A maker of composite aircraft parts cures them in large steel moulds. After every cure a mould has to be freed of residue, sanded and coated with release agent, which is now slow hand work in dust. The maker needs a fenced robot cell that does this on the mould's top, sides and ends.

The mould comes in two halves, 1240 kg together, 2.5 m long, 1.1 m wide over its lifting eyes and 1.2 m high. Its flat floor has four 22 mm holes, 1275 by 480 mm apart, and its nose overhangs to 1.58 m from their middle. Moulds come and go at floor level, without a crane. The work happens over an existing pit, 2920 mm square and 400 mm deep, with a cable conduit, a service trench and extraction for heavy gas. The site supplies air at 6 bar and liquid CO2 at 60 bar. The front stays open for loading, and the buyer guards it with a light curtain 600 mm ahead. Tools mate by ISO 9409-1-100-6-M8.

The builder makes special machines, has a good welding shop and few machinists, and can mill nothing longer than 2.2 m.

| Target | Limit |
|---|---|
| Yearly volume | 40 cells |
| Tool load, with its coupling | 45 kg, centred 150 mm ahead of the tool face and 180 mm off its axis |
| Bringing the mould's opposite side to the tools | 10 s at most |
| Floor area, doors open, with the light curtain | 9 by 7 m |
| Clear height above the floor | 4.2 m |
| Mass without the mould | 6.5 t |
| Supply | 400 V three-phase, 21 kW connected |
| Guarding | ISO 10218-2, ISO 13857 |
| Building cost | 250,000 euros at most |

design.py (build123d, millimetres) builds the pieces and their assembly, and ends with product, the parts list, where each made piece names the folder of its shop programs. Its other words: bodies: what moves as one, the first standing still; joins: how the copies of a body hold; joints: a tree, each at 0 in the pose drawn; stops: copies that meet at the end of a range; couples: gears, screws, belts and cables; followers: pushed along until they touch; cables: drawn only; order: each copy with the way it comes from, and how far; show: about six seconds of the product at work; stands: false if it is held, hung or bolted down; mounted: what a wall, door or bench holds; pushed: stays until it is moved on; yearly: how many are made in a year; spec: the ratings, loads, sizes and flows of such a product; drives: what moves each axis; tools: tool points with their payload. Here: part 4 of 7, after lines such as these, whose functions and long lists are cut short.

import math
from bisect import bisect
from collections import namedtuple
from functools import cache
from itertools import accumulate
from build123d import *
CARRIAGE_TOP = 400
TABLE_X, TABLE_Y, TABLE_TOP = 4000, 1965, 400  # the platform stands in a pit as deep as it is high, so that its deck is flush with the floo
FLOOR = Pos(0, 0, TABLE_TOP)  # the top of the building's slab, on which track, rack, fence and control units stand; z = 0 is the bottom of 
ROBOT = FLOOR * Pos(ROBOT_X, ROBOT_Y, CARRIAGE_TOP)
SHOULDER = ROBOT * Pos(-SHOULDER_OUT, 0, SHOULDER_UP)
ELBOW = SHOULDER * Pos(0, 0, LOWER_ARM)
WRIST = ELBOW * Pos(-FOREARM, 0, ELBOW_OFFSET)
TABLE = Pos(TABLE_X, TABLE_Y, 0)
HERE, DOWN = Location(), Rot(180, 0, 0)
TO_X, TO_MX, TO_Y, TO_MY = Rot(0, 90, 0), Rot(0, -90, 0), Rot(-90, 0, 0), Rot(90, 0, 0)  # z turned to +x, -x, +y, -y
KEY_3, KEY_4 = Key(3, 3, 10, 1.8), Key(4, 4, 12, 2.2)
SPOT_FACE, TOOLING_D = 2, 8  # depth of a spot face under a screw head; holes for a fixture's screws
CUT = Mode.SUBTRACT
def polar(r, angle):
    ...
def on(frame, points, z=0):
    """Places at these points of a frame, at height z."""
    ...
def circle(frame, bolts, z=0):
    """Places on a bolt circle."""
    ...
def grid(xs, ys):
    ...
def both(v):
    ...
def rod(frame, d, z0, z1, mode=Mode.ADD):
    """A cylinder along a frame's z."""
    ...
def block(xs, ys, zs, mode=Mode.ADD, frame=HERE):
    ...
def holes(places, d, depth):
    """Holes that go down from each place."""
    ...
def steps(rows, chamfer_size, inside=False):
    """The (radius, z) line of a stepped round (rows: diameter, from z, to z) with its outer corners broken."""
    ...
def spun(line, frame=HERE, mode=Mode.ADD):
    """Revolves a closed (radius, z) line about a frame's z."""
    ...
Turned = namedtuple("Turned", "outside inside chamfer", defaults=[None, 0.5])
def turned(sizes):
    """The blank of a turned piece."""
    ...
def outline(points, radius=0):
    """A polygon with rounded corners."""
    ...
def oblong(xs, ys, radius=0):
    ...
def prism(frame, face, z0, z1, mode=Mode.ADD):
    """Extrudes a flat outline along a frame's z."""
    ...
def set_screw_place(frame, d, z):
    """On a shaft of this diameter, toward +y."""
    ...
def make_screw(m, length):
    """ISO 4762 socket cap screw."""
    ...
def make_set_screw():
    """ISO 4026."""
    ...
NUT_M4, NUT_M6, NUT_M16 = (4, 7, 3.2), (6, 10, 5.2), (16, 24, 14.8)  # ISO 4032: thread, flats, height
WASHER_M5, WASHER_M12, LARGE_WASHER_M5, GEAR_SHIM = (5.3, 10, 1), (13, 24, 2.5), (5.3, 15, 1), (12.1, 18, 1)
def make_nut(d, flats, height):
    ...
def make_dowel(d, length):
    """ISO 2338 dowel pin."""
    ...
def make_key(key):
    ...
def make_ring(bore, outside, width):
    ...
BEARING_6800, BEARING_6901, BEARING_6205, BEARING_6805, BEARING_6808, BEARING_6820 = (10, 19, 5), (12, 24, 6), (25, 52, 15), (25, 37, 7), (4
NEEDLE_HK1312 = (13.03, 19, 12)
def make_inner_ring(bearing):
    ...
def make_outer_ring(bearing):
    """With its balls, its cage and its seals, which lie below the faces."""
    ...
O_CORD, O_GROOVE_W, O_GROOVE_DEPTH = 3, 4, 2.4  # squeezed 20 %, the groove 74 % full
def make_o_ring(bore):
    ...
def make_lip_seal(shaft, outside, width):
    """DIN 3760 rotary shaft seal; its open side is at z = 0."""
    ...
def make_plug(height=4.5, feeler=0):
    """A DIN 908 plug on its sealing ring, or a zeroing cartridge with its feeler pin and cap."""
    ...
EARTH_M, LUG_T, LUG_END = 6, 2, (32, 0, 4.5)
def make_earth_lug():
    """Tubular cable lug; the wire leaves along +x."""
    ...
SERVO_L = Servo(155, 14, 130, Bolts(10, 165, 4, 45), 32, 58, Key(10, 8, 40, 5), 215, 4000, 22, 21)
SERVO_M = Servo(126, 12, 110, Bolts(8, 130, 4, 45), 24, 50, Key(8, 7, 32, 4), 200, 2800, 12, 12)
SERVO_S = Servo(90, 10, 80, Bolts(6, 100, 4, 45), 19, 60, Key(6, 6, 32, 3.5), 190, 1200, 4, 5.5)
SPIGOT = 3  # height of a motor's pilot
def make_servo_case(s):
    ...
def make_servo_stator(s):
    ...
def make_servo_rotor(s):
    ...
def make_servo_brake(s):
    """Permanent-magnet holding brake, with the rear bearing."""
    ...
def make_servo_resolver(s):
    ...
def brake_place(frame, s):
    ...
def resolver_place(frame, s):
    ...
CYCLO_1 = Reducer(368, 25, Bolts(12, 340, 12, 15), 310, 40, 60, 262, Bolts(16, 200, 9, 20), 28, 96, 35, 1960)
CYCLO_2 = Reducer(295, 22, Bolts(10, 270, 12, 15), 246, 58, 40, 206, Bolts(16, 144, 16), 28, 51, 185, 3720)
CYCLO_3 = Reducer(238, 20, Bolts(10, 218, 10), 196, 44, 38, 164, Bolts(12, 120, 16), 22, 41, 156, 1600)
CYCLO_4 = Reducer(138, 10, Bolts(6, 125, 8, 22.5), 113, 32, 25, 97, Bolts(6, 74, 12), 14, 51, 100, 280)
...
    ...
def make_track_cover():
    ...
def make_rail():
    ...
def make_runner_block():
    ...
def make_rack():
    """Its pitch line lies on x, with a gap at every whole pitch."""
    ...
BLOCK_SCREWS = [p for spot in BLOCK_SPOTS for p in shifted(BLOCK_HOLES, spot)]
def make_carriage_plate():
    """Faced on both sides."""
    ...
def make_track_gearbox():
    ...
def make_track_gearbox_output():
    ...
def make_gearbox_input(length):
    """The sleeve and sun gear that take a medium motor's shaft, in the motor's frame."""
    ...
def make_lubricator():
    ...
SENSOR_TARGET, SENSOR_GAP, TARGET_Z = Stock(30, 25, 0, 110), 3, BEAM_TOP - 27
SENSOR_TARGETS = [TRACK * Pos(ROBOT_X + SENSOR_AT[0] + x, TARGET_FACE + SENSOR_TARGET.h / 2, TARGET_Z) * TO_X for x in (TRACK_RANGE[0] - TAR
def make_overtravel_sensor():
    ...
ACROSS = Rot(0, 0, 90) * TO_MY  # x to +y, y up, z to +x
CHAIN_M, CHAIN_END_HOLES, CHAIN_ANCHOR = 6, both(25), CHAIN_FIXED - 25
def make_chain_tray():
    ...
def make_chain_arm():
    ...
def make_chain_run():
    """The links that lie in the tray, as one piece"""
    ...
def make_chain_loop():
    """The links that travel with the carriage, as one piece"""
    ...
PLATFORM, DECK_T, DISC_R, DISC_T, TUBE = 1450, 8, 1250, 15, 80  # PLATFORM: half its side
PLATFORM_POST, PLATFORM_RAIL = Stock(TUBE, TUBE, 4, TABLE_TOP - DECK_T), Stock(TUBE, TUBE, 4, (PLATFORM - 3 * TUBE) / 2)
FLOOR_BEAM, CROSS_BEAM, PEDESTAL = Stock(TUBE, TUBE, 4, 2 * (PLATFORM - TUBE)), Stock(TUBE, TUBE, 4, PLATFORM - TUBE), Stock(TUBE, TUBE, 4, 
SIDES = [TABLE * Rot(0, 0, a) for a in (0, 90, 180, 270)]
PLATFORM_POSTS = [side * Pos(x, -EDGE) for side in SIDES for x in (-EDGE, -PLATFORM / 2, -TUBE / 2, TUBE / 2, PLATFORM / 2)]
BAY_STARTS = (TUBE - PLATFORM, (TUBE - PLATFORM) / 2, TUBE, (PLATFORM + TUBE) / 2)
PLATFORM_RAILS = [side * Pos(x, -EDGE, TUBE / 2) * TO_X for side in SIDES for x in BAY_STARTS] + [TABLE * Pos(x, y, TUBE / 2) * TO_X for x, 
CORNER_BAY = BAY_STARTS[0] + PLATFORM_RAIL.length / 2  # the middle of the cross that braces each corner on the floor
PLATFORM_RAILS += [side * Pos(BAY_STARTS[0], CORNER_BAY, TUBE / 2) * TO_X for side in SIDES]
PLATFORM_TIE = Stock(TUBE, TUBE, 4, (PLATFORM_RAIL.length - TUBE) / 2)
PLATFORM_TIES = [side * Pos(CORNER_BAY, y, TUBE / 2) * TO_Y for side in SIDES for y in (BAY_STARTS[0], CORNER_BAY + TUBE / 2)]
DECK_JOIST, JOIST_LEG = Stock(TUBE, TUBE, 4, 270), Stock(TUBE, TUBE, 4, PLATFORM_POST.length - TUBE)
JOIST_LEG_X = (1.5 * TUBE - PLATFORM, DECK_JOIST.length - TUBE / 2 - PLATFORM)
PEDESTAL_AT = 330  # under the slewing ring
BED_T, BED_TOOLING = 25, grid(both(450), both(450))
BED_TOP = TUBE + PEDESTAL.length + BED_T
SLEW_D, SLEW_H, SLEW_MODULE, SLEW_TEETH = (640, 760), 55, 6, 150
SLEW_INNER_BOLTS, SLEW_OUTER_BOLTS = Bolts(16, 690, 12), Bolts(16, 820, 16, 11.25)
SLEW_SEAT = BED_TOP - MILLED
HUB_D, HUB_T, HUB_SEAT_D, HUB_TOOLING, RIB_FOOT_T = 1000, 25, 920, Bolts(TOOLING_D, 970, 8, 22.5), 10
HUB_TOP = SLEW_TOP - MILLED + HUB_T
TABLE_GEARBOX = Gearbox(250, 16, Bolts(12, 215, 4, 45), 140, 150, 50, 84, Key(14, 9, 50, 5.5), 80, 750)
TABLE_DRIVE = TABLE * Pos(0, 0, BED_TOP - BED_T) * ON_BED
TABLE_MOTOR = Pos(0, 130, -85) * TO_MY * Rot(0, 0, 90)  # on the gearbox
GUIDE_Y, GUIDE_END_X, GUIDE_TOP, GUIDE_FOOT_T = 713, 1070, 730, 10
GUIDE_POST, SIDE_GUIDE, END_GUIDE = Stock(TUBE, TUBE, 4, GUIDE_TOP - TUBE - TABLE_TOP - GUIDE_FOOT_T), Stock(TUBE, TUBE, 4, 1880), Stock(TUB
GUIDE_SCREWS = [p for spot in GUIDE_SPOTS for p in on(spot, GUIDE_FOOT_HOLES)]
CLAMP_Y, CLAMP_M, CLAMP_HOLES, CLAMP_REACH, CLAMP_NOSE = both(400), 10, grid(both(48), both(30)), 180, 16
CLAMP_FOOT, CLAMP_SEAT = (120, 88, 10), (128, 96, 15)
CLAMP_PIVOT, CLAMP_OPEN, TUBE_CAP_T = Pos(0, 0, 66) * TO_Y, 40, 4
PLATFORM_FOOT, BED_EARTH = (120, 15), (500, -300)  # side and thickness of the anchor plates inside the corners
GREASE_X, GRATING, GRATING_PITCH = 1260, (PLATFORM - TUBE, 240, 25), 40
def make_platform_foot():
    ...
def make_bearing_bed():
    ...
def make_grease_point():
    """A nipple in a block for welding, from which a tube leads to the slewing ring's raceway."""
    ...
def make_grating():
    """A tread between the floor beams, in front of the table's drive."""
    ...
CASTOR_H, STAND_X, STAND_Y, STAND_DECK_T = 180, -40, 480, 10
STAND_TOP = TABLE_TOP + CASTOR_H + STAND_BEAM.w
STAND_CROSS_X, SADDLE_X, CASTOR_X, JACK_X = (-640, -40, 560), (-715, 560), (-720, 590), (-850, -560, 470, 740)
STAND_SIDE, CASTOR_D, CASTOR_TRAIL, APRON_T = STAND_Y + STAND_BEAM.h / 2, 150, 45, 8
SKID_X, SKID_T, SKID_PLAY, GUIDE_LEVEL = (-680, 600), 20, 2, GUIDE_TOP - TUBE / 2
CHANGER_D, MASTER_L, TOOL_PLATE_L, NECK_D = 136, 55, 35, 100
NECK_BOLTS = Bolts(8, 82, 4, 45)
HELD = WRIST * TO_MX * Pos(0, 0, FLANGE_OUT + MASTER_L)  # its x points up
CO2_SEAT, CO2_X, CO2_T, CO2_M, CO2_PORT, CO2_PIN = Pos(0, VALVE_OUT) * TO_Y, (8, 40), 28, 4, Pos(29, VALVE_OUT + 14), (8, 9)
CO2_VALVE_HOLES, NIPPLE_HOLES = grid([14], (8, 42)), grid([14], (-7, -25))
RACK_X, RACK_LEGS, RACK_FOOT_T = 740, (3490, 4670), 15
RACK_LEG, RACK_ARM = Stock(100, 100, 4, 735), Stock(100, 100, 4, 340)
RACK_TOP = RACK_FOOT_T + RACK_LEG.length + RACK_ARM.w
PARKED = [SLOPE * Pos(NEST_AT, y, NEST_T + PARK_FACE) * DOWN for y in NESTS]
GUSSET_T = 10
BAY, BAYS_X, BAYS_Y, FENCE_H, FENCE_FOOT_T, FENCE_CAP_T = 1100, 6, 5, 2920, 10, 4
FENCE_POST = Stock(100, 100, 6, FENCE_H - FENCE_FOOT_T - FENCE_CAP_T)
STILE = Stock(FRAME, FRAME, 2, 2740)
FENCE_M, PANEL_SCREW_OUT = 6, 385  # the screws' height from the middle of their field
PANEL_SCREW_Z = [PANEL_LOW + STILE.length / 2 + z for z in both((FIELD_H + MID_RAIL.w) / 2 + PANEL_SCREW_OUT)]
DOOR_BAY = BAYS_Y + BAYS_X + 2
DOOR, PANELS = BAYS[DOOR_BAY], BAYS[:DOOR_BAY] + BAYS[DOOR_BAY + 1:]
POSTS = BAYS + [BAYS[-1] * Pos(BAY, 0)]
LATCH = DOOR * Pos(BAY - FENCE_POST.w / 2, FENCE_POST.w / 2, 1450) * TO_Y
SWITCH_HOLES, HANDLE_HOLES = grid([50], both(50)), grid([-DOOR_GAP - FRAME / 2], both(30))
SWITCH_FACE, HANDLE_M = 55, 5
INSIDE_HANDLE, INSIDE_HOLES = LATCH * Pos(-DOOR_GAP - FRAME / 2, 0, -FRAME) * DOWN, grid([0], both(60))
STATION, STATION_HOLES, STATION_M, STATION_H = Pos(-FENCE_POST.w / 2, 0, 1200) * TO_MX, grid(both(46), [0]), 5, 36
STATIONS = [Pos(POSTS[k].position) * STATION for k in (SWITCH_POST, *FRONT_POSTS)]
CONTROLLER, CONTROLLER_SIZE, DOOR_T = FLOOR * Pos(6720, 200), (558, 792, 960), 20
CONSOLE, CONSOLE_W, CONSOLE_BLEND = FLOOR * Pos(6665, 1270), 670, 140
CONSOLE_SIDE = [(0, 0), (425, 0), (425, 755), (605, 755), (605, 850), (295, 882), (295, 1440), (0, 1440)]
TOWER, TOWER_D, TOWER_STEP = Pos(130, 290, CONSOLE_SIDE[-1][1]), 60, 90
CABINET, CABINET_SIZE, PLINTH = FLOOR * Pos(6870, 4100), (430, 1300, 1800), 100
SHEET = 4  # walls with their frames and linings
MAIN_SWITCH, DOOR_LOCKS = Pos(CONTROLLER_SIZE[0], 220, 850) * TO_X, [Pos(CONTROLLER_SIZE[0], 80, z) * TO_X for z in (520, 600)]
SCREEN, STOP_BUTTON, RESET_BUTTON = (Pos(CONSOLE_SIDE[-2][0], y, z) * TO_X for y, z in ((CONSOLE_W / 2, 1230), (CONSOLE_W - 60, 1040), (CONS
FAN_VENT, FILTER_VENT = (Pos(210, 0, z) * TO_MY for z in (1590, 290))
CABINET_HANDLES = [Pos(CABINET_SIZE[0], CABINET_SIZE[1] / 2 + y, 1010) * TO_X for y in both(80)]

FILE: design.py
CABINET_DISPLAY = Pos(CABINET_SIZE[0], 310, 1490) * TO_X
DUMP_VALVE, DUMP_VALVE_SIZE = Pos(0, 420, 300) * TO_MX, (120, 100, 80)
SMALL_CUT, SCREEN_CUT, VENT_CUT = (20, 20), (290, 390), (180, 100)
PENDANT, PENDANT_SIZE = Pos(145, CONSOLE_W, 1000) * Rot(0, 0, 180) * TO_MY, (240, 300, 48)  # it stands in two hooks on the console's side, next to the door


def neck(size, wall, frame=HERE):
    """What a fitting has behind its face: a neck through the wall, and a clamping frame."""
    block(*(both(v / 2) for v in size), (-wall, 0), frame=frame)
    block(*(both(v / 2 + 6) for v in size), (-wall - 4, -wall), frame=frame)


def cut_out(frames, size):
    for frame in frames:
        block(*(both(v / 2) for v in size), (-DOOR_T - SHEET, 0), CUT, frame)


def enclosure(size, low):
    depth, width, height = size
    block((0, depth), (0, width), (low, height))
    block((SHEET, depth - SHEET), (SHEET, width - SHEET), (low + SHEET, height - SHEET), CUT)


def make_controller():
    depth, width, height = CONTROLLER_SIZE
    with BuildPart() as cabinet:
        enclosure((depth - DOOR_T, width, height - 4), 70)
        prism(HERE, oblong((0, depth), (0, width), 12), height - 6, height)
        for y in (0, width - 110):
            block((0, depth), (y, y + 110), (0, 70))
        for y in (-8, width):  # each side is a panel in a frame, with the air outlet over it
            block((0, depth - DOOR_T), (y, y + 8), (70, height - 6))
            block((40, depth - 60), (y, y + 8), (120, height - 30), CUT)
            prism(Pos(0, y) * TO_Y, oblong((50, depth - 70), (110 - height, -130), 10), 0, 8)
        for place in on(HERE, grid((45, depth - 45), (45, width - 45)), height):  # caps on the threads for the lifting eyes
            rod(place, 28, 0, 5)
        block((depth - DOOR_T, depth), (0, width), (70, 270))
        cut_out([MAIN_SWITCH, *DOOR_LOCKS], SMALL_CUT)
    return cabinet.part


def make_controller_door():
    depth, width, height = CONTROLLER_SIZE
    with BuildPart() as door:
        block((depth - DOOR_T, depth), (40, width - 10), (275, height - 20))
        for lock in DOOR_LOCKS:
            rod(lock, 34, 0, 10)
            neck(SMALL_CUT, DOOR_T + SHEET, lock)
        cut_out([MAIN_SWITCH], SMALL_CUT)
    return door.part


def make_main_switch():
    with BuildPart() as switch:
        block(both(45), both(90), (0, 14))
        rod(HERE, 70, 14, 30)
        block(both(9), both(40), (30, 55))
        neck(SMALL_CUT, DOOR_T + SHEET)
    return switch.part


def make_console():
    with BuildPart() as console:
        prism(TO_MY, outline(CONSOLE_SIDE), -CONSOLE_W, 0)
        fillet(console.edges().filter_by(Axis.Y).sort_by_distance((CONSOLE_SIDE[5][0], 0, CONSOLE_SIDE[5][1]))[0], CONSOLE_BLEND)
        block((425, 437), (0, CONSOLE_W), (0, 50))
        prism(TO_MY, outline([(SHEET, SHEET), (425 - SHEET, SHEET), (425 - SHEET, 860), (295 - SHEET, 880), (295 - SHEET, 1440 - SHEET), (SHEET, 1440 - SHEET)]), SHEET - CONSOLE_W, -SHEET, CUT)
        for y in (8, CONSOLE_W / 2 + 3):
            block((425, 437), (y, y + CONSOLE_W / 2 - 11), (60, 745))
        cut_out([SCREEN], SCREEN_CUT)
        cut_out([STOP_BUTTON, RESET_BUTTON], SMALL_CUT)
        for x in both(60):
            block((x - 15, x + 15), (-6, 50), (0, PENDANT_SIZE[2] + 7), frame=PENDANT)
            block((x - 15, x + 15), (0, 50), (0, PENDANT_SIZE[2] + 1), CUT, PENDANT)
        rod(TOWER, 16, 0, 4 * TOWER_STEP)  # the signal tower's tie rod
        rod(TOWER, TOWER_D - 4, 4 * TOWER_STEP, 4 * TOWER_STEP + 5)
    return console.part


def make_screen():
    with BuildPart() as screen:
        block(both(165), both(215), (0, 10))
        block(both(145), both(195), (8, 10), CUT)
        neck(SCREEN_CUT, SHEET)
    return screen.part


def make_stop_button():
    with BuildPart() as button:
        turned(Turned([(30, 0, 22), (40, 22, 36)], None, 1))
        neck(SMALL_CUT, SHEET)
    return button.part


def make_reset_button():
    with BuildPart() as button:
        turned(Turned([(30, 0, 8), (22, 8, 11)]))
        neck(SMALL_CUT, SHEET)
    return button.part


def make_pendant():
    """Screen, emergency stop and mode key on its face; the enabling switch lies in the grip at its back."""
    width, height, thick = PENDANT_SIZE
    with BuildPart() as pendant:
        prism(HERE, oblong(both(width / 2), (0, height), 30), 0.5, thick)
        prism(HERE, oblong(both(80), (60, 230), 4), thick - 2, thick, CUT)
        prism(HERE, oblong((50, 95), (90, 220), 10), 0, 20, CUT)
        prism(HERE, oblong((62, 83), (120, 190), 6), 12, 20)
        spun(steps([(24, thick, thick + 12), (36, thick + 12, thick + 24)], 1) + [(0, thick + 24), (0, thick)], Pos(80, 262))
        rod(Pos(-80, 262), 22, thick, thick + 8)
        block((-82, -78), (251, 273), (thick + 8, thick + 24))
    return pendant.part


def make_tower_light(tiers):
    return make_ring(16, TOWER_D, tiers * TOWER_STEP)


def make_cabinet():
    depth, width, height = CABINET_SIZE
    with BuildPart() as cabinet:
        enclosure((depth - DOOR_T, width, height), PLINTH)
        block((0, depth - 10), (5, width - 5), (0, PLINTH))
        block((20, depth - 30), (25, width - 25), (0, PLINTH), CUT)
        for y in (3, width / 2 + 4):
            block((depth - DOOR_T, depth), (y, y + width / 2 - 7), (PLINTH + 5, height - 5))
        for y in (-35, width - 10):  # flanges for the anchors
            block((0, depth), (y, y + 45), (0, 6))
            holes(on(HERE, grid((40, depth - 40), [y + 22.5]), 6), 14, 6)
        cut_out([FAN_VENT, FILTER_VENT], VENT_CUT)
        cut_out([CABINET_DISPLAY, *CABINET_HANDLES, DUMP_VALVE], SMALL_CUT)
    return cabinet.part


def make_vent(height):
    with BuildPart() as vent:
        block(both(115), both(height / 2), (0, 14))
        with Locations(*[(0, y, 14) for y in run(30 - height / 2, 20, round(height / 20) - 2)]):
            Box(190, 10, 12, mode=CUT)
        neck(VENT_CUT, SHEET)
    return vent.part


def make_cabinet_fitting(width, height):
    """A door's handle, or its display."""
    with BuildPart() as fitting:
        prism(HERE, oblong(both(height / 2), both(width / 2), 8), 0, 16)
        prism(HERE, oblong(both(height / 2 - 10), both(width / 2 - 10)), 12, 16, CUT)
        neck(SMALL_CUT, DOOR_T + SHEET)
    return fitting.part


def make_dump_valve():
    """On the cabinet's back"""
    height, width, depth = DUMP_VALVE_SIZE
    with BuildPart() as valve:
        prism(HERE, oblong(both(height / 2), both(width / 2), 6), 0, depth)
        rod(Pos(0, 0, depth / 2) * TO_Y, 40, width / 2, width / 2 + 70)  # silencer
        rod(Pos(0, 0, depth / 2) * TO_X, 20, height / 2, height / 2 + 30)  # coupling for the site's air
        neck(SMALL_CUT, SHEET)
    return valve.part


CABLE_LANE, LANE_PITCH = BAY * BAYS_X - 280, 20  # the lines lie side by side on the floor behind the fence
FLOOR_DUCT, FLOOR_DUCT_L = FLOOR * Pos(CABLE_LANE - 110, 2080) * TO_MY, 2000


def make_floor_duct():
    """A walk-over cover on the lines that pass the door"""
    with BuildPart() as duct:
        prism(HERE, outline([(-235, 0), (235, 0), (170, 36), (-170, 36)]), -FLOOR_DUCT_L, 0)
        for way in (-1, 1):
            prism(HERE, outline([(way * 2, 0), (way * 226, 0), (way * 168, 32), (way * 2, 32)]), -FLOOR_DUCT_L, 0, CUT)
    return duct.part


# ---------------------------------------------------------------- Places of the arm's parts

LARGE_MOTORS = [ROBOT * A1_MOTOR, ROBOT * A2_MOTOR]
CELL_MOTORS = [TRACK_DRIVE * Pos(0, 0, -TRACK_GEARBOX.thick) * Rot(0, 0, 180), TABLE_DRIVE * TABLE_MOTOR]
MEDIUM_MOTORS = [ELBOW * A3_MOTOR] + CELL_MOTORS
SMALL_MOTORS = [ELBOW * A4_MOTOR, ELBOW * A5_MOTOR, ELBOW * A6_MOTOR]
A2_UNIT, A3_UNIT = ROBOT * A2_AXIS * Pos(0, 0, A2_SEAT), ELBOW * TO_MY * Pos(0, 0, A3_SEAT)
ALONG = WRIST * TO_X
A4_LINE, A5_LINE, A6_LINE = ALONG * TO_A4, ALONG * TO_A5, ALONG * Rot(0, 0, 90)  # x toward each shaft's keys
A4_ROTOR, A5_ROTOR = (line * Pos(BELT_CENTRES, 0, BELT_BOX[1]) * DOWN for line in (A4_LINE, A5_LINE))
SMALL_ROTORS = [A4_ROTOR, A5_ROTOR, A6_LINE * Pos(0, 0, A6_MOTOR_FACE) * DOWN]
CROSSES = [WRIST * CROSS_1, WRIST * CROSS_2]
A6_INPUT = WRIST * Pos(-CHEEK_CENTRES, 0, 0) * TO_MX
BOARD = ROBOT * BOX_LID * BOARD_ON_LID
WRIST_BEARINGS = [cross * Pos(0, 0, z) for cross in CROSSES for z in CROSS_BEARINGS]
SMALL_KEYS = [key_place(A6_LINE, *A6_KEYS[0])] + [key_place(cross, *CROSS_KEYS[0]) for cross in CROSSES] + [key_place(A5_LINE, *A5_KEYS[0])]
KEYS = [key_place(line, *key) for line, keys in ((A4_LINE, A4_KEYS), (A5_LINE, A5_KEYS[1:]), (A6_LINE, A6_KEYS[1:])) for key in keys] + [key_place(cross, *CROSS_KEYS[1]) for cross in CROSSES]
PLUGS = [ROBOT * place for place in A1_PLUGS + A2_PLUGS] + [ELBOW * place for place in A3_PLUGS + [COUPLING_PORT]]
ARM_STOPS = on(ROBOT * A2_AXIS, A2_STOPS, HOUSING_RIM) + on(ELBOW * TO_MY, [A3_STOP], HOUSING_RIM)
PULLEYS = [(A4_LINE * Pos(0, 0, A4_PULLEY_AT), A4_PULLEY), (A5_LINE * Pos(0, 0, A5_PULLEY_AT), A5_PULLEY), (A4_ROTOR * Pos(0, 0, MOTOR_PULLEY_AT), A4_MOTOR_PULLEY),
           (A5_ROTOR * Pos(0, 0, MOTOR_PULLEY_AT), A5_MOTOR_PULLEY), *[(cross * Pos(0, 0, CHEEK_PULLEY_AT), CHEEK_PULLEY) for cross in CROSSES]]
SET_SCREWS = [set_screw_place(frame, p.bore, p.screw_at) for frame, p in PULLEYS] + [set_screw_place(A6_LINE, row[1], COUPLING_AT + z) for row, z in zip(COUPLING_KEYS, COUPLING_SCREWS)]
MOTOR_WASHERS = [place for motor in SMALL_MOTORS[:2] for place in circle(motor * DOWN, SERVO_S.bolts, SERVO_S.thick)]
TRUNNION_WASHERS = circle(WRIST * TO_MY, TRUNNION_BOLTS, NEAR_CHEEK[1])
IDLER = WRIST * TO_MY * Pos(IDLER_PIVOT.X, IDLER_PIVOT.Y, NEAR_CHEEK[1]) * Rot(0, 0, -(IDLER_ROLLER - IDLER_PIVOT).get_angle(Vector(1, 0)))
ROLLER = WRIST * TO_MY * Pos(IDLER_ROLLER.X, IDLER_ROLLER.Y, NEAR_CHEEK[1] + IDLER_FOOT + 1)
CARRIER_DOWELS = [carrier_dowel(SHOULDER * hub.frame, hub.reducer, LINK_FACE - CARRIER_DOWEL[1] / 2) for hub in HUBS]
MOTOR_SOCKET_PLACE, SOCKET_PLACES = ROBOT * BOX_LID * MOTOR_SOCKET, [ROBOT * BOX_LID * Pos(x, y) for x, y, _ in SOCKETS]


def via(name, frame, *points):
    return [(name, (frame * Pos(*p)).position) for p in points]


def bends(start, corners, radius):
    """The frames (body, plane) at both ends of each bend of a bundle that leaves a plane along its z and runs from corner to corner."""
    frames, plane = [], start
    for (name, point), (_, ahead) in zip(corners, corners[1:]):
        way = (ahead - point).normalized()
        angle = plane.z_dir.get_angle(way)
        reach = radius * math.tan(math.radians(angle) / 2)
        frames.append((name, Plane(point - plane.z_dir * reach, plane.x_dir, plane.z_dir)))
        plane = Plane(point + way * reach, plane.x_dir.rotate(Axis((0, 0, 0), plane.z_dir.cross(way)), angle), way)
        frames.append((name, plane))
    return frames


def gripped(frame, place):
    """The frame of the clamp that grips a straight stretch of the bundle at a place."""
    return Plane(place.position, frame[1].x_dir, frame[1].z_dir)


# The harness lies in one turn round the inside of the base: 1190 between its clamps take the twist of A1, 156 degrees a metre.
# Loops of 1030 and 750 follow A2 and A3
HARNESS_BEND, BASE_LOOP_R = 55, 160
LOW_WINDOW, HIGH_WINDOW = (window.position.Z for window in LINK_WINDOWS)
IN_BASE = bends(Plane(ROBOT * DUCT_CLAMP), via("carriage", ROBOT * Pos(0, 0, DUCT_CLAMP.position.Z), *[polar(BASE_LOOP_R, a) for a in run(0, 45, 8)], (0, 0), (0, 0, 100)), HARNESS_BEND)
COLUMN_CLAMP = gripped(IN_BASE[-1], ROBOT * Pos(0, 0, CABLE_TUBE.inside[0][2] - 25))
UP_THE_ARM = bends(COLUMN_CLAMP, via("column", ROBOT, (0, 0, 600))
                   + via("lower arm", SHOULDER, (170, 110, LOW_WINDOW), (0, 110, LOW_WINDOW), (0, LINK_MID - 12, LOW_WINDOW), (0, LINK_MID - 12, HIGH_WINDOW), (0, 90, HIGH_WINDOW))
                   + via("forearm", ELBOW * ELBOW_EYE, (0, 165, -240), (0, 0, -160), (0, 0, 0)), HARNESS_BEND)
GROMMETS = [gripped(UP_THE_ARM[5], SHOULDER * LINK_WINDOWS[0] * Pos(0, 0, LINK_FACE + 10)), gripped(UP_THE_ARM[9], SHOULDER * LINK_WINDOWS[1] * Pos(0, 0, LINK_FACE + 10 + EYE_T)),
            gripped(UP_THE_ARM[-1], ELBOW * ELBOW_EYE)]


def motor_screws(frame, s, length):
    return s.bolts.m, length, circle(frame * DOWN, s.bolts, s.thick)


def case_screws(frame, u, length):
    return u.bolts.m, length, circle(frame, u.bolts, u.thick)


# Each set of cap screws: thread, length and places, under the body that carries it. All screws, set screws and nuts go in with thread locker.
# The reducers' screws are class 12.9. On dry, bare faces those of the carriers hold 17 kN m at A2 and 7.6 kN m at A3 by friction, 2.5 times the drives' peaks or more.
SCREWS = {
    "carriage": {
        "Base screw": (20, 55, on(ROBOT, BASE_FEET, FOOT_H - SPOT_FACE)),
        "A1 carrier screw": (16, 50, circle(ROBOT * DOWN, CYCLO_1.out_bolts._replace(start=-CYCLO_1.out_bolts.start), -BASE_FLOOR[0] - SPOT_FACE)),
        "Box screw": (8, 20, on(ROBOT * BOX, BOX_SCREWS, BOX_WALL + 2 - SPOT_FACE)),
        "Lid screw": (5, 12, on(ROBOT * BOX_LID, BOX_LID_SCREWS, BOX_LID_T)),
        "Motor socket screw": (SOCKET_M, 12, on(MOTOR_SOCKET_PLACE, SOCKET_HOLES, BOX_LID_T + SOCKET_FLANGE[2])),
        "Standoff screw": (3, 8, on(BOARD * DOWN, BOARD_HOLES, BOX_LID_T)),
        "Board screw": (3, 6, on(BOARD, BOARD_HOLES, STANDOFF_H + BOARD_T)),
        "Base earth screw": (EARTH_M, 10, [ROBOT * BASE_EARTH * Pos(0, 0, LUG_T)]),
        "Lid earth screw": (EARTH_M, 12, [ROBOT * BOX_LID * LID_EARTH * DOWN * Pos(0, 0, BOX_LID_T)])},
    "column": {
        "A1 case screw": case_screws(ROBOT * A1_UNIT, CYCLO_1, 45),
        "A1 motor screw": motor_screws(ROBOT * A1_MOTOR, SERVO_L, 30),
        "A2 case screw": case_screws(A2_UNIT, CYCLO_2, 40),
        "A2 motor screw": motor_screws(ROBOT * A2_MOTOR, SERVO_L, 28)},
    "lower arm": {
        "A2 carrier screw": (16, 50, carrier_screws(SHOULDER * HUBS[0].frame, CYCLO_2, LINK_FACE + HUB_FLOOR)),
        "A3 carrier screw": (12, 45, carrier_screws(SHOULDER * HUBS[1].frame, CYCLO_3, LINK_FACE + HUB_FLOOR)),
        "Hub cover screw": (5, 12, [p for hub in HUBS for p in circle(SHOULDER * hub.frame, hub.bolts, LINK_OUT)])},
    "forearm": {
        "A3 case screw": case_screws(A3_UNIT, CYCLO_3, 50),
        "A3 motor screw": motor_screws(ELBOW * A3_MOTOR, SERVO_M, 25),
        "Belt motor screw": (SLIDING_SEAT.bolts.m, 20, [washer * Pos(0, 0, WASHER_M5[2]) for washer in MOTOR_WASHERS]),
        "A6 motor screw": motor_screws(SMALL_MOTORS[2], SERVO_S, 20),
        "Belt cover screw": (5, 12, on(ELBOW * BELT_HATCH, BELT_COVER_SCREWS, HUB_COVER_T)),
        "Tube screw": (8, 30, circle(ALONG * DOWN, TUBE_BOLTS, TUBE_FLANGE_T - TUBE_END)),
        "A4 case screw": case_screws(WRIST * A4_UNIT, CYCLO_4, 22)},
    "wrist head": {
        "A4 output screw": (6, 25, circle(ALONG * DOWN, CYCLO_4.out_bolts, A4_FLANGE_GRIP - A4_FACE)),
        "Stem screw": (6, 28, circle(ALONG * DOWN, STEM_BOLTS, STEM_FLANGE_T - STEM_END)),
        "A5 output screw": (6, 30, circle(WRIST * PRESSURE_RING_AT, WAVE_5.out_bolts, PRESSURE_RING[2])),
        "Trunnion screw": (5, 40, [washer * Pos(0, 0, LARGE_WASHER_M5[2]) for washer in TRUNNION_WASHERS])},
    "yoke": {
        "A5 case screw": (6, 22, circle(WRIST * A5_UNIT * DOWN, WAVE_5.bolts)),
        "Cartridge screw": (4, 14, circle(WRIST * CROSS_2, CARTRIDGE_BOLTS, NEAR_CHEEK[1] + 5)),
        "Idler screw": (IDLER_M, 20, [IDLER * Pos(0, 0, IDLER_FOOT)]),
        "Nose screw": (5, 35, circle(WRIST * TO_MX, CYCLO_6.bolts, NOSE_SCREW_AT)),
        "Near cover screw": (4, 30, on(WRIST * TO_MY, NEAR_COVER_SCREWS, NEAR_CHEEK[1] + 22)),
        "Far cover screw": (4, 10, circle(WRIST * TO_Y, FAR_COVER_BOLTS, COVER_OUT - 5))},
    "flange": {
        "Flange screw": (6, 20, circle(WRIST * TO_MX, CYCLO_6.out_bolts, FLANGE_SCREW_AT))},
}


# ---------------------------------------------------------------- Places of the cell's parts

STAND = TABLE * Pos(STAND_X, 0)
STAND_DECKS = [STAND * Pos(0, -STAND_Y, STAND_TOP), STAND * Pos(0, STAND_Y, STAND_TOP + STAND_DECK_T) * DOWN]
CLAMP_SEATS = on(TABLE, grid([GUIDE_END_X], CLAMP_Y), GUIDE_TOP)
CLAMPS = [place * Pos(0, 0, CLAMP_SEAT[2]) for place in CLAMP_SEATS]
CASTORS = on(TABLE * Pos(CASTOR_TRAIL, 0), grid(CASTOR_X, both(STAND_Y)), TABLE_TOP)
SKIDS = [TABLE * Pos(x, 0, GUIDE_LEVEL - SKID_T) * Rot(0, 0, a) * Pos(0, STAND_SIDE) for x, a in grid(SKID_X, (180, 0))]
GUIDE_CAPS = [TABLE * Pos(0, y, GUIDE_LEVEL) * way * Pos(0, 0, SIDE_GUIDE.length / 2) for y, way in grid(both(GUIDE_Y), (TO_MX, TO_X))] + [
    TABLE * Pos(GUIDE_END_X, 0, GUIDE_LEVEL) * way * Pos(0, 0, END_GUIDE.length / 2) for way in (TO_MY, TO_Y)]
RACK_CAPS = [FLOOR * Pos(RACK_X - RACK_LEG.w / 2 + x, y, RACK_TOP - RACK_ARM.w / 2) * TO_X for y, x in grid(RACK_LEGS, (-TUBE_CAP_T, RACK_ARM.length))]
TRACK_FEET = [TRACK * Pos(x, y) for x in SLEEPER_X for y in (SLEEPER_FRONT + 50, SLEEPER_FRONT + TRACK_SLEEPER.length - 150)]
JOINT = TRACK * Pos(TRACK_JOINT, 0) * TO_X
ABSORBERS = [stop * Pos(*ABSORBER_AT, STOP_T) for stop in STOPS]
GREASE_POINT = TABLE * Pos(GREASE_X, 30 - PLATFORM, TABLE_TOP - DECK_T) * DOWN
GEARBOX_WASHERS = circle(TABLE_DRIVE * DOWN, TABLE_GEARBOX.bolts, TABLE_GEARBOX.thick)
CHAIN_ARM = ROBOT * Pos(*CHAIN_ARM_AT)
SENSOR = ROBOT * Pos(*SENSOR_AT, -CARRIAGE_T)
RACK_GUSSETS = [FLOOR * Pos(RACK_X, y, RACK_FOOT_T) * Rot(0, 0, a) * Pos(RACK_LEG.w / 2, GUSSET_T / 2) * TO_MY for y in RACK_LEGS for a in (0, 90, 180, 270)] + [
    FLOOR * Pos(RACK_X + RACK_LEG.w / 2, y - GUSSET_T / 2, RACK_TOP - RACK_ARM.w) * TO_Y for y in RACK_LEGS]
HOIST_RINGS = on(STAND, grid(JACK_X, both(STAND_Y + 85)), STAND_TOP + STAND_DECK_T)
CHAIN_ANCHORS = on(TRACK, grid([CHAIN_ANCHOR], [TRAY_Y + y for y in CHAIN_END_HOLES]), BEAM_LOW)

EARTH_LUGS = [STOPS[1] * Pos(*TRACK_EARTH) * DOWN, TABLE * Pos(*BED_EARTH, BED_TOP), POSTS[DOOR_BAY - 1] * Pos(0, -FENCE_POST.w / 2, PANEL_SCREW_Z[0]) * TO_MY * Rot(0, 0, -90),
              ROBOT * BASE_EARTH, ROBOT * BOX_LID * LID_EARTH]

SCREWS["floor"] = {
    "Rail screw": (8, 30, [p for rail in RAILS for p in on(rail, grid(RAIL_HOLES, [0]), RAIL_H - 12)]),
    "Track joint screw": (16, 60, on(JOINT, JOINT_SCREWS, JOINT_T)),
    "Levelling screw": (LEVELLING_M, 40, [p for foot in TRACK_FEET for p in on(foot, LEVELLING_AT, 40)]),
    "Rack screw": (8, 35, on(RACK, grid(RACK_HOLES, [RACK_HOLE_Y]), RACK_SIZE - 9)),
    "Slewing ring screw": (16, 75, circle(TABLE, SLEW_INNER_BOLTS, SLEW_SEAT + SLEW_H)),
    "Table gearbox screw": (12, 40, [washer * Pos(0, 0, WASHER_M12[2]) for washer in GEARBOX_WASHERS]),
    "Table motor screw": motor_screws(CELL_MOTORS[1], SERVO_M, 25),
    "Nozzle screw": (8, 30, [p for tool in PARKED[:2] for p in circle(tool * DOWN, NECK_BOLTS, 16 - TOOL_PLATE_L)]),
    "Panel screw": (FENCE_M, 10, [bay * Pos(x, 0, z) * way for bay in PANELS for x, way in ((FENCE_POST.w / 2 + STILE.wall, TO_X), (BAY - FENCE_POST.w / 2 - STILE.wall, TO_MX)) for z in PANEL_SCREW_Z]),
    "Chain anchor screw": (CHAIN_M, 16, [anchor * Pos(0, 0, TRAY_T + 6) for anchor in CHAIN_ANCHORS]),
    "Earth screw": (EARTH_M, 10, [lug * Pos(0, 0, LUG_T) for lug in EARTH_LUGS[:3]]),
    "Station screw": (STATION_M, 16, [p for station in STATIONS for p in on(station, STATION_HOLES, 8)]),
    "CO2 nipple screw": (CO2_M, 35, on(PARKED[0] * CO2_SEAT, NIPPLE_HOLES, CO2_T)),
    "Door switch screw": (FENCE_M, 16, on(LATCH, SWITCH_HOLES, 8))}
SCREWS["carriage"].update({
    "Block screw": (8, 30, on(ROBOT, BLOCK_SCREWS, -BLOCK_SUNK)),
    "Track gearbox screw": (10, 35, circle(TRACK_DRIVE * DOWN, TRACK_GEARBOX.bolts, TRACK_GEARBOX.thick)),
    "Track motor screw": motor_screws(CELL_MOTORS[0], SERVO_M, 25),
    "Overtravel sensor screw": (8, 45, on(SENSOR, SENSOR_HOLES, CARRIAGE_T)),
    "Chain arm screw": (10, 25, on(CHAIN_ARM, CHAIN_ARM_HOLES, CHAIN_ARM_T)),
    "Chain screw": (CHAIN_M, 12, on(ROBOT, grid([CHAIN_ARM_AT[0]], [TRAY_Y + y for y in CHAIN_END_HOLES]), CHAIN_TOP - CARRIAGE_TOP + 6))})
SCREWS["flange"].update({
    "Changer screw": (8, 30, circle(HELD, TOOL_BOLTS, 16 - MASTER_L)),
    "CO2 valve screw": (CO2_M, 35, on(HELD * CO2_SEAT, CO2_VALVE_HOLES, CO2_T)),
    "Sander screw": (8, 30, circle(HELD * DOWN, NECK_BOLTS, 16 - TOOL_PLATE_L))})
SCREWS["table"] = {
    "Hub screw": (16, 60, circle(TABLE, SLEW_OUTER_BOLTS, HUB_TOP + RIB_FOOT_T)),
    "Guide screw": (12, 25, [TABLE * Pos(0, 0, TABLE_TOP + GUIDE_FOOT_T) * p for p in GUIDE_SCREWS]),
    "Clamp screw": (CLAMP_M, 25, [p for clamp in CLAMPS for p in on(clamp, CLAMP_HOLES, CLAMP_FOOT[2])])}
SCREWS["door"] = {"Handle screw": (HANDLE_M, 16, on(LATCH, HANDLE_HOLES, 8)), "Inside handle screw": (HANDLE_M, 12, on(INSIDE_HANDLE, INSIDE_HOLES, 6))}


SCREW_SETS = {name: screws for sets in SCREWS.values() for name, screws in sets.items()}


def screws(name):
    m, length, places = SCREW_SETS[name]
    return [place * make_screw(m, length) for place in places]


def each(places, piece):
    return [place * piece for place in places]


if __name__ == "__main__":
    assembly = Compound(children=[
        ROBOT * make_base(),  # Base-1
        *each(on(ROBOT, BASE_DOWELS, -DOWEL_SUNK), make_dowel(BASE_DOWEL_D, 30)),  # Base dowel
        ROBOT * Pos(0, 0, BASE_FLOOR[1]) * DOWN * make_lip_seal(*BASE_SEAL),  # A1 seal-1
        ROBOT * DRAIN * make_drain_plug(),  # Drain plug-1
        ROBOT * TOGGLE_AXIS * Rot(0, 0, TOGGLE_LEAN) * make_stop_toggle(),  # Stop toggle-1
        ROBOT * TOGGLE_AXIS * make_turned(TOGGLE_PIN),  # Toggle pin-1
        ROBOT * BOX * make_connector_box(),  # Connector box-1
        ROBOT * BOX_LID * make_box_lid(),  # Box lid-1
        MOTOR_SOCKET_PLACE * make_motor_socket(),  # Motor socket-1
        *each([place * DOWN for place in on(MOTOR_SOCKET_PLACE, SOCKET_HOLES)], make_nut(*NUT_M4)),  # Motor socket nut
        SOCKET_PLACES[0] * make_socket(SOCKETS[0][2]),  # Data socket-1
        SOCKET_PLACES[0] * DOWN * make_nut(SOCKETS[0][2], SOCKETS[0][2] + 6, SOCKET_NUT_H),  # Data socket nut-1
        SOCKET_PLACES[1] * make_socket(SOCKETS[1][2]),  # Air socket-1
        SOCKET_PLACES[1] * DOWN * make_nut(SOCKETS[1][2], SOCKETS[1][2] + 6, SOCKET_NUT_H),  # Air socket nut-1
        SOCKET_PLACES[2] * make_socket(SOCKETS[2][2]),  # CO2 socket-1
        SOCKET_PLACES[2] * DOWN * make_nut(SOCKETS[2][2], SOCKETS[2][2] + 6, SOCKET_NUT_H),  # CO2 socket nut-1
        ROBOT * DUCT_CLAMP * make_duct_clamp(),  # Duct cable clamp-1
        *each(on(BOARD, BOARD_HOLES), make_nut(3, 5.5, STANDOFF_H)),  # Standoff
        BOARD * Pos(0, 0, STANDOFF_H) * make_resolver_board(),  # Resolver board-1
        ROBOT * A1_UNIT * make_reducer_case(CYCLO_1),  # A1 reducer case-1
        ROBOT * A1_UNIT * make_reducer_output(CYCLO_1),  # A1 reducer carrier-1
        ROBOT * A1_UNIT * make_centre_gear(),  # A1 centre gear-1
        ROBOT * A1_UNIT * Pos(0, 0, CASE_RING_AT) * make_o_ring(case_ring(CYCLO_1)),  # A1 case O-ring-1
        ROBOT * A1_UNIT * Pos(0, 0, CYCLO_1.out - O_GROOVE_DEPTH / 2) * make_o_ring(CARRIER_RING + 1),  # A1 carrier O-ring-1
        A2_UNIT * Pos(0, 0, CASE_RING_AT) * make_o_ring(case_ring(CYCLO_2)),  # A2 case O-ring-1
        A3_UNIT * Pos(0, 0, CASE_RING_AT) * make_o_ring(case_ring(CYCLO_3)),  # A3 case O-ring-1
        ROBOT * make_column(),  # Column-1
        ROBOT * make_turned(CABLE_TUBE),  # Cable tube-1
        ROBOT * A1_MOTOR * make_pinion(A1_PINION),  # A1 pinion-1
        *each(LARGE_MOTORS, make_servo_case(SERVO_L)),  # Large motor case
        *each(LARGE_MOTORS, make_servo_stator(SERVO_L)),  # Large motor stator
        *each(LARGE_MOTORS, make_servo_rotor(SERVO_L)),  # Large motor rotor
        *each([brake_place(m, SERVO_L) for m in LARGE_MOTORS], make_servo_brake(SERVO_L)),  # Large motor brake
        *each([resolver_place(m, SERVO_L) for m in LARGE_MOTORS], make_servo_resolver(SERVO_L)),  # Large motor resolver
        *each(MEDIUM_MOTORS, make_servo_case(SERVO_M)),  # Medium motor case
        *each(MEDIUM_MOTORS, make_servo_stator(SERVO_M)),  # Medium motor stator
        *each(MEDIUM_MOTORS, make_servo_rotor(SERVO_M)),  # Medium motor rotor
        *each([brake_place(m, SERVO_M) for m in MEDIUM_MOTORS], make_servo_brake(SERVO_M)),  # Medium motor brake
        *each([resolver_place(m, SERVO_M) for m in MEDIUM_MOTORS], make_servo_resolver(SERVO_M)),  # Medium motor resolver
        *each(SMALL_MOTORS, make_servo_case(SERVO_S)),  # Small motor case
        *each(SMALL_MOTORS, make_servo_stator(SERVO_S)),  # Small motor stator
        *each(SMALL_ROTORS, make_servo_rotor(SERVO_S)),  # Small motor rotor
        *each([brake_place(m, SERVO_S) for m in SMALL_MOTORS], make_servo_brake(SERVO_S)),  # Small motor brake
        *each([resolver_place(m, SERVO_S) for m in SMALL_MOTORS], make_servo_resolver(SERVO_S)),  # Small motor resolver
        A2_UNIT * make_reducer_case(CYCLO_2),  # A2 reducer case-1
        A2_UNIT * make_reducer_output(CYCLO_2),  # A2 reducer carrier-1
        ROBOT * A2_MOTOR * make_input_gear(CYCLO_2, SERVO_L, A2_SEAT - A2_MOTOR_FACE),  # A2 input gear-1
        ROBOT * A2_MOTOR * Pos(0, 0, SPIGOT + 1 + A2_SEAL[2]) * DOWN * make_lip_seal(*A2_SEAL),  # A2 seal-1
        SHOULDER * make_lower_arm(),  # Lower arm-1
        SHOULDER * HUBS[0].frame * Pos(0, 0, LINK_OUT - HUB_COVER_T) * make_hub_cover(HUBS[0]),  # Shoulder cover-1
        SHOULDER * HUBS[1].frame * Pos(0, 0, LINK_OUT - HUB_COVER_T) * make_hub_cover(HUBS[1]),  # Elbow cover-1
        *each([grommet.location for grommet in GROMMETS], make_round_insert(LINK_WINDOW_D, EYE_T, ARM_HARNESS)),  # Cable grommet
        COLUMN_CLAMP.location * make_round_insert(CABLE_TUBE.inside[0][0], 25, HARNESS),  # Column cable clamp-1
        A3_UNIT * make_reducer_case(CYCLO_3),  # A3 reducer case-1
        A3_UNIT * make_reducer_output(CYCLO_3),  # A3 reducer carrier-1
        ELBOW * A3_MOTOR * make_input_gear(CYCLO_3, SERVO_M, A3_SEAT - A3_MOTOR_FACE),  # A3 input gear-1
        ELBOW * A3_MOTOR * Pos(0, 0, SPIGOT + 1 + A3_SEAL[2]) * DOWN * make_lip_seal(*A3_SEAL),  # A3 seal-1
        *each(ARM_STOPS, make_turned(STOP_PIN)),  # Stop pin
        *each(CARRIER_DOWELS, make_dowel(*CARRIER_DOWEL)),  # Carrier dowel
        *each(ARM_STOPS, make_ring(STOP_SLEEVE[0] - GRIP, *STOP_SLEEVE[1:])),  # Stop sleeve
        *each(PLUGS, make_plug()),  # Screw plug
        *each([ROBOT * A2_GAUGE, ELBOW * A3_GAUGE], make_plug(18, FEELER_L)),  # Zeroing cartridge
        ELBOW * make_elbow_housing(),  # Elbow housing-1
        ELBOW * BELT_HATCH * make_belt_cover(),  # Belt cover-1
        ALONG * make_forearm_tube(),  # Forearm tube-1
        ALONG * Pos(0, 0, HOSE_HOLDER_AT) * make_hose_holder(),  # Hose holder-1
        A4_LINE * make_shaft(A4_SHAFT, A4_KEYS[:1]),  # A4 shaft-1
        A4_LINE * make_shaft(A4_EXTENSION, A4_KEYS[1:]),  # A4 extension shaft-1
        A5_LINE * make_a5_shaft(),  # A5 shaft-1
        A5_LINE * make_shaft(A5_EXTENSION, A5_KEYS[1:]),  # A5 extension shaft-1
        A6_LINE * make_shaft(A6_SHAFT, A6_KEYS[:1]),  # A6 shaft-1
        A6_LINE * make_shaft(A6_EXTENSION, A6_KEYS[1:]),  # A6 extension shaft-1
        A6_LINE * Pos(0, 0, COUPLING_AT) * make_coupling(),  # A6 coupling-1
        *each(KEYS, make_key(KEY_4)),  # Key
        *each(SMALL_KEYS, make_key(KEY_3)),  # Small key
        *each(SET_SCREWS, make_set_screw()),  # Set screw
        *each(MOTOR_WASHERS, make_ring(*WASHER_M5)),  # Motor washer
        PULLEYS[0][0] * make_pulley(A4_PULLEY, BEARING_6805),  # A4 pulley-1
        PULLEYS[1][0] * make_pulley(A5_PULLEY),  # A5 pulley-1
        PULLEYS[2][0] * make_pulley(A4_MOTOR_PULLEY),  # A4 motor pulley-1
        PULLEYS[3][0] * make_pulley(A5_MOTOR_PULLEY),  # A5 motor pulley-1
        *each([A4_LINE * Pos(0, 0, A4_PULLEY_AT + 16), A5_LINE * Pos(0, 0, A5_PULLEY_AT + 16)], make_belt(REAR_TEETH, BELT_CENTRES)),  # Rear belt
        ALONG * Pos(0, 0, A4_PULLEY_AT - 7) * make_inner_ring(BEARING_6808),  # A4 shaft bearing inner ring-1
        ALONG * Pos(0, 0, A4_PULLEY_AT - 7) * make_outer_ring(BEARING_6808),  # A4 shaft bearing outer ring-1
        ALONG * Pos(0, 0, A5_PULLEY_AT - 7) * make_inner_ring(BEARING_6805),  # A5 rear bearing inner ring-1
        ALONG * Pos(0, 0, A5_PULLEY_AT - 7) * make_outer_ring(BEARING_6805),  # A5 rear bearing outer ring-1
        ALONG * Pos(0, 0, MITRE_5.mount) * make_inner_ring(BEARING_6205),  # A5 front bearing inner ring-1
        ALONG * Pos(0, 0, MITRE_5.mount) * make_outer_ring(BEARING_6205),  # A5 front bearing outer ring-1
        *each([ALONG * Pos(0, 0, z) for z in NOSE_BEARINGS], make_inner_ring(BEARING_6800)),  # A6 shaft bearing inner ring
        *each([ALONG * Pos(0, 0, z) for z in NOSE_BEARINGS], make_outer_ring(BEARING_6800)),  # A6 shaft bearing outer ring
        A5_LINE * Pos(0, 0, NOSE_BEARINGS[0] - SNAP_RING[2]) * make_snap_ring(),  # Snap ring-1
        ALONG * Pos(0, 0, MITRE_6.mount) * make_ring(*GEAR_SPACER),  # Gear spacer-1
        ALONG * Pos(0, 0, STEADY_AT) * make_ring(*NEEDLE_HK1312),  # Steady bearing-1
        ALONG * make_turned(A5_SPACER),  # A5 spacer-1
        WRIST * A4_UNIT * make_reducer_case(CYCLO_4),  # A4 reducer case-1
        WRIST * A4_UNIT * make_reducer_output(CYCLO_4),  # A4 reducer output-1
        A4_LINE * Pos(0, 0, A4_UNIT_AT) * DOWN * make_a4_input(),  # A4 eccentric shaft-1
        ALONG * make_a4_flange(),  # A4 flange-1
        ALONG * Pos(0, 0, FLANGE_NOSE) * make_lip_seal(A5_SEAL_TRACK[0], *A5_SHAFT_SEAL[1:]),  # A5 shaft seal-1
        WRIST * make_wrist_head(),  # Wrist head-1
        WRIST * PRESSURE_RING_AT * make_pressure_ring(),  # Pressure ring-1
        ALONG * Pos(0, 0, HEAD_CAP_AT) * make_sealing_cap(),  # Sealing cap-1
        A5_LINE * make_mitre_gear(A5_SHAFT_MITRE, A5_SEAT),  # A5 shaft gear-1
        WRIST * TO_Y * make_mitre_gear(MITRE_5, 15),  # A5 input gear-1
        *each([A6_LINE, *CROSSES, A6_INPUT], make_mitre_gear(MITRE_6, 10)),  # A6 mitre gear
        WRIST * A5_UNIT * make_reducer_case(WAVE_5),  # A5 reducer case-1
        WRIST * A5_UNIT * make_reducer_output(WAVE_5),  # A5 reducer output-1
        WRIST * TO_Y * make_input_shaft(WAVE_5, HEAD_WALL[1] + WAVE_5.out + WAVE_5.depth, MITRE_5, 15),  # A5 wave generator-1
        WRIST * make_yoke(),  # Yoke-1
        *each([WRIST * place for place in A5_BUFFERS], make_a5_buffer()),  # A5 buffer
        WRIST * TO_MY * make_trunnion(),  # Trunnion-1

        *each(TRUNNION_WASHERS, make_ring(*LARGE_WASHER_M5)),  # Trunnion washer
        WRIST * TO_MY * Pos(0, 0, NEAR_CHEEK[1] - 13) * make_inner_ring(BEARING_6820),  # Yoke bearing inner ring-1
        WRIST * TO_MY * Pos(0, 0, NEAR_CHEEK[1] - 13) * make_outer_ring(BEARING_6820),  # Yoke bearing outer ring-1
        WRIST * CROSS_2 * make_cartridge(),  # Cartridge-1
        *each(CROSSES, make_shaft(CROSS_SHAFT, CROSS_KEYS)),  # Cross shaft
        *each(WRIST_BEARINGS, make_inner_ring(BEARING_6901)),  # Cross bearing inner ring
        *each(WRIST_BEARINGS, make_outer_ring(BEARING_6901)),  # Cross bearing outer ring
        *each([cross * Pos(0, 0, MITRE_6.mount) for cross in CROSSES], make_ring(*GEAR_SHIM)),  # Gear shim
        *each([place for place, _ in PULLEYS[4:]], make_pulley(CHEEK_PULLEY)),  # Cheek pulley
        IDLER * make_idler((IDLER_ROLLER - IDLER_PIVOT).length),  # Belt idler-1
        ROLLER * make_idler_roller(),  # Idler roller-1
        CROSSES[1] * Pos(0, 0, CHEEK_PULLEY_AT + CHEEK_PULLEY.hub_l + PULLEY_W / 2) * make_belt(CHEEK_TEETH, CHEEK_CENTRES, IDLER_ROLLER.Y),  # Cheek belt-1
        WRIST * TO_MY * make_near_cover(),  # Near cover-1
        WRIST * TO_Y * make_far_cover(),  # Far cover-1
        WRIST * A6_UNIT * make_reducer_case(CYCLO_6),  # A6 reducer case-1
        WRIST * A6_UNIT * make_reducer_output(CYCLO_6),  # A6 reducer output-1
        A6_INPUT * make_input_shaft(CYCLO_6, A6_FACE - CHEEK_CENTRES - 4, MITRE_6, 10),  # A6 eccentric shaft-1
        WRIST * TO_MX * make_nose_cap(),  # Nose cap-1
        WRIST * TO_MX * Pos(0, 0, 145) * make_lip_seal(*A6_SEAL),  # A6 seal-1
        WRIST * TO_MX * make_tool_flange(),  # Tool flange-1
        *each(TRACK_FEET, make_track_foot()),  # Track foot
        *each([TRACK * Pos(x, SLEEPER_FRONT, BEAM_LOW - TRACK_SLEEPER.h / 2) * TO_Y for x in SLEEPER_X], make_length(TRACK_SLEEPER)),  # Track sleeper
        *each([TRACK * Pos(x, y, BEAM_LOW + TRACK_BEAM.w / 2) * TO_X for x, y in grid((TRACK_START, TRACK_JOINT + JOINT_T), both(RAIL_Y))], make_length(TRACK_BEAM)),  # Track beam
        *each([JOINT * Pos(0, 0, -JOINT_T), JOINT], make_track_joint()),  # Track joint
        *each(on(JOINT, JOINT_DOWELS, -JOINT_T), make_dowel(12, 2 * JOINT_T)),  # Track dowel
        *each([p * DOWN for p in on(JOINT, JOINT_SCREWS, -JOINT_T)], make_nut(*NUT_M16)),  # Track joint nut
        *each([TRACK * Pos(x, 0, 0) * TO_X for x in (TRACK_START - 10, TRACK_JOINT + MODULE_L)], make_track_end()),  # Track end
        *each([TRACK * Pos(x, y, BEAM_TOP + RAIL_STRIP.w / 2) * TO_X for x, y in grid((TRACK_JOINT - RAIL_STRIP.length, TRACK_JOINT), both(RAIL_Y))], make_rail_strip()),  # Rail strip
        *each([TRACK * Pos(x, LEDGE_Y, RACK_LOW + MILLED - RACK_LEDGE.w / 2) * TO_X for x in LEDGE_X], make_rack_ledge()),  # Rack ledge
        *each(SENSOR_TARGETS, make_length(SENSOR_TARGET)),  # Sensor target
        *each(STOPS, make_track_stop()),  # Track stop
        *each(ABSORBERS, make_shock_absorber()),  # Shock absorber
        *each(ABSORBERS, make_absorber_rod()),  # Absorber rod
        *each([stop * Pos(*ABSORBER_AT) * DOWN for stop in STOPS], make_nut(*ABSORBER_NUT)),  # Absorber nut
        *each(EARTH_LUGS, make_earth_lug()),  # Earth lug
        EARTH_LUGS[4] * Pos(0, 0, LUG_T) * make_nut(*NUT_M6),  # Earth nut-1
        *each([anchor * DOWN for anchor in CHAIN_ANCHORS], make_nut(*NUT_M6)),  # Chain nut
        *each([TRACK * Pos(x, -BEAM_INSIDE - 14, BEAM_TOP) for x in run(STOP_FACES[0], TRACK_COVER_L, 2)], make_track_cover()),  # Track cover
        *each([TRACK * Pos(x, TRAY_Y, BEAM_LOW) * ACROSS for x in run(TRAY_START + TRAY_L / 2, TRAY_L, 2)], make_chain_tray()),  # Chain tray
        TRACK * Pos(0, TRAY_Y) * make_chain_run(),  # Chain run-1
        TRACK * Pos(0, TRAY_Y) * make_chain_loop(),  # Chain loop-1
        *each(RAILS, make_rail()),  # Rail
        RACK * make_rack(),  # Rack-1
        *each(on(ROBOT, BLOCK_SPOTS, RAIL_SEAT - CARRIAGE_TOP), make_runner_block()),  # Runner block
        ROBOT * Pos(0, 0, -CARRIAGE_T) * make_carriage_plate(),  # Carriage plate-1
        TRACK_DRIVE * make_track_gearbox(),  # Track gearbox case-1
        TRACK_DRIVE * make_track_gearbox_output(),  # Track gearbox output-1
        CELL_MOTORS[0] * make_gearbox_input(80),  # Track gearbox input-1
        TRACK_DRIVE * make_pinion(TRACK_PINION),  # Track pinion-1
        ROBOT * Pos(*LUBRICATOR_AT) * make_lubricator(),  # Lubricator-1
        SENSOR * make_overtravel_sensor(),  # Overtravel sensor-1
        CHAIN_ARM * ACROSS * make_chain_arm(),  # Chain arm-1
        *each(PLATFORM_POSTS, make_length(PLATFORM_POST)),  # Platform post
        *each(PLATFORM_RAILS, make_length(PLATFORM_RAIL)),  # Platform rail
        *each(PLATFORM_TIES, make_length(PLATFORM_TIE)),  # Platform tie
        *each(on(TABLE, grid(JOIST_LEG_X, both(STAND_Y))), make_length(JOIST_LEG)),  # Joist leg
        *each([TABLE * Pos(-PLATFORM, y, JOIST_LEG.length + TUBE / 2) * TO_X for y in both(STAND_Y)], make_length(DECK_JOIST)),  # Deck joist
        GREASE_POINT * make_grease_point(),  # Grease point-1
        TABLE * Pos(0, CORNER_BAY, 2 * FLOOR_BEAM.wall) * make_grating(),  # Grating-1
        *each([side * Pos(*[TUBE - PLATFORM + PLATFORM_FOOT[0] / 2] * 2) for side in SIDES], make_platform_foot()),  # Platform foot
        *each([TABLE * Pos(x, TUBE - PLATFORM, TUBE / 2) * TO_Y for x in both(PLATFORM / 2)], make_length(FLOOR_BEAM)),  # Floor beam
        *each([TABLE * Pos(BAY_STARTS[1], y, TUBE / 2) * TO_X for y in both(PEDESTAL_AT)], make_length(CROSS_BEAM)),  # Cross beam
        *each(on(TABLE, grid((-PEDESTAL_AT, 0, PEDESTAL_AT), both(PEDESTAL_AT)), TUBE), make_length(PEDESTAL)),  # Pedestal
        TABLE * Pos(0, 0, BED_TOP - BED_T) * make_bearing_bed(),  # Bearing bed-1
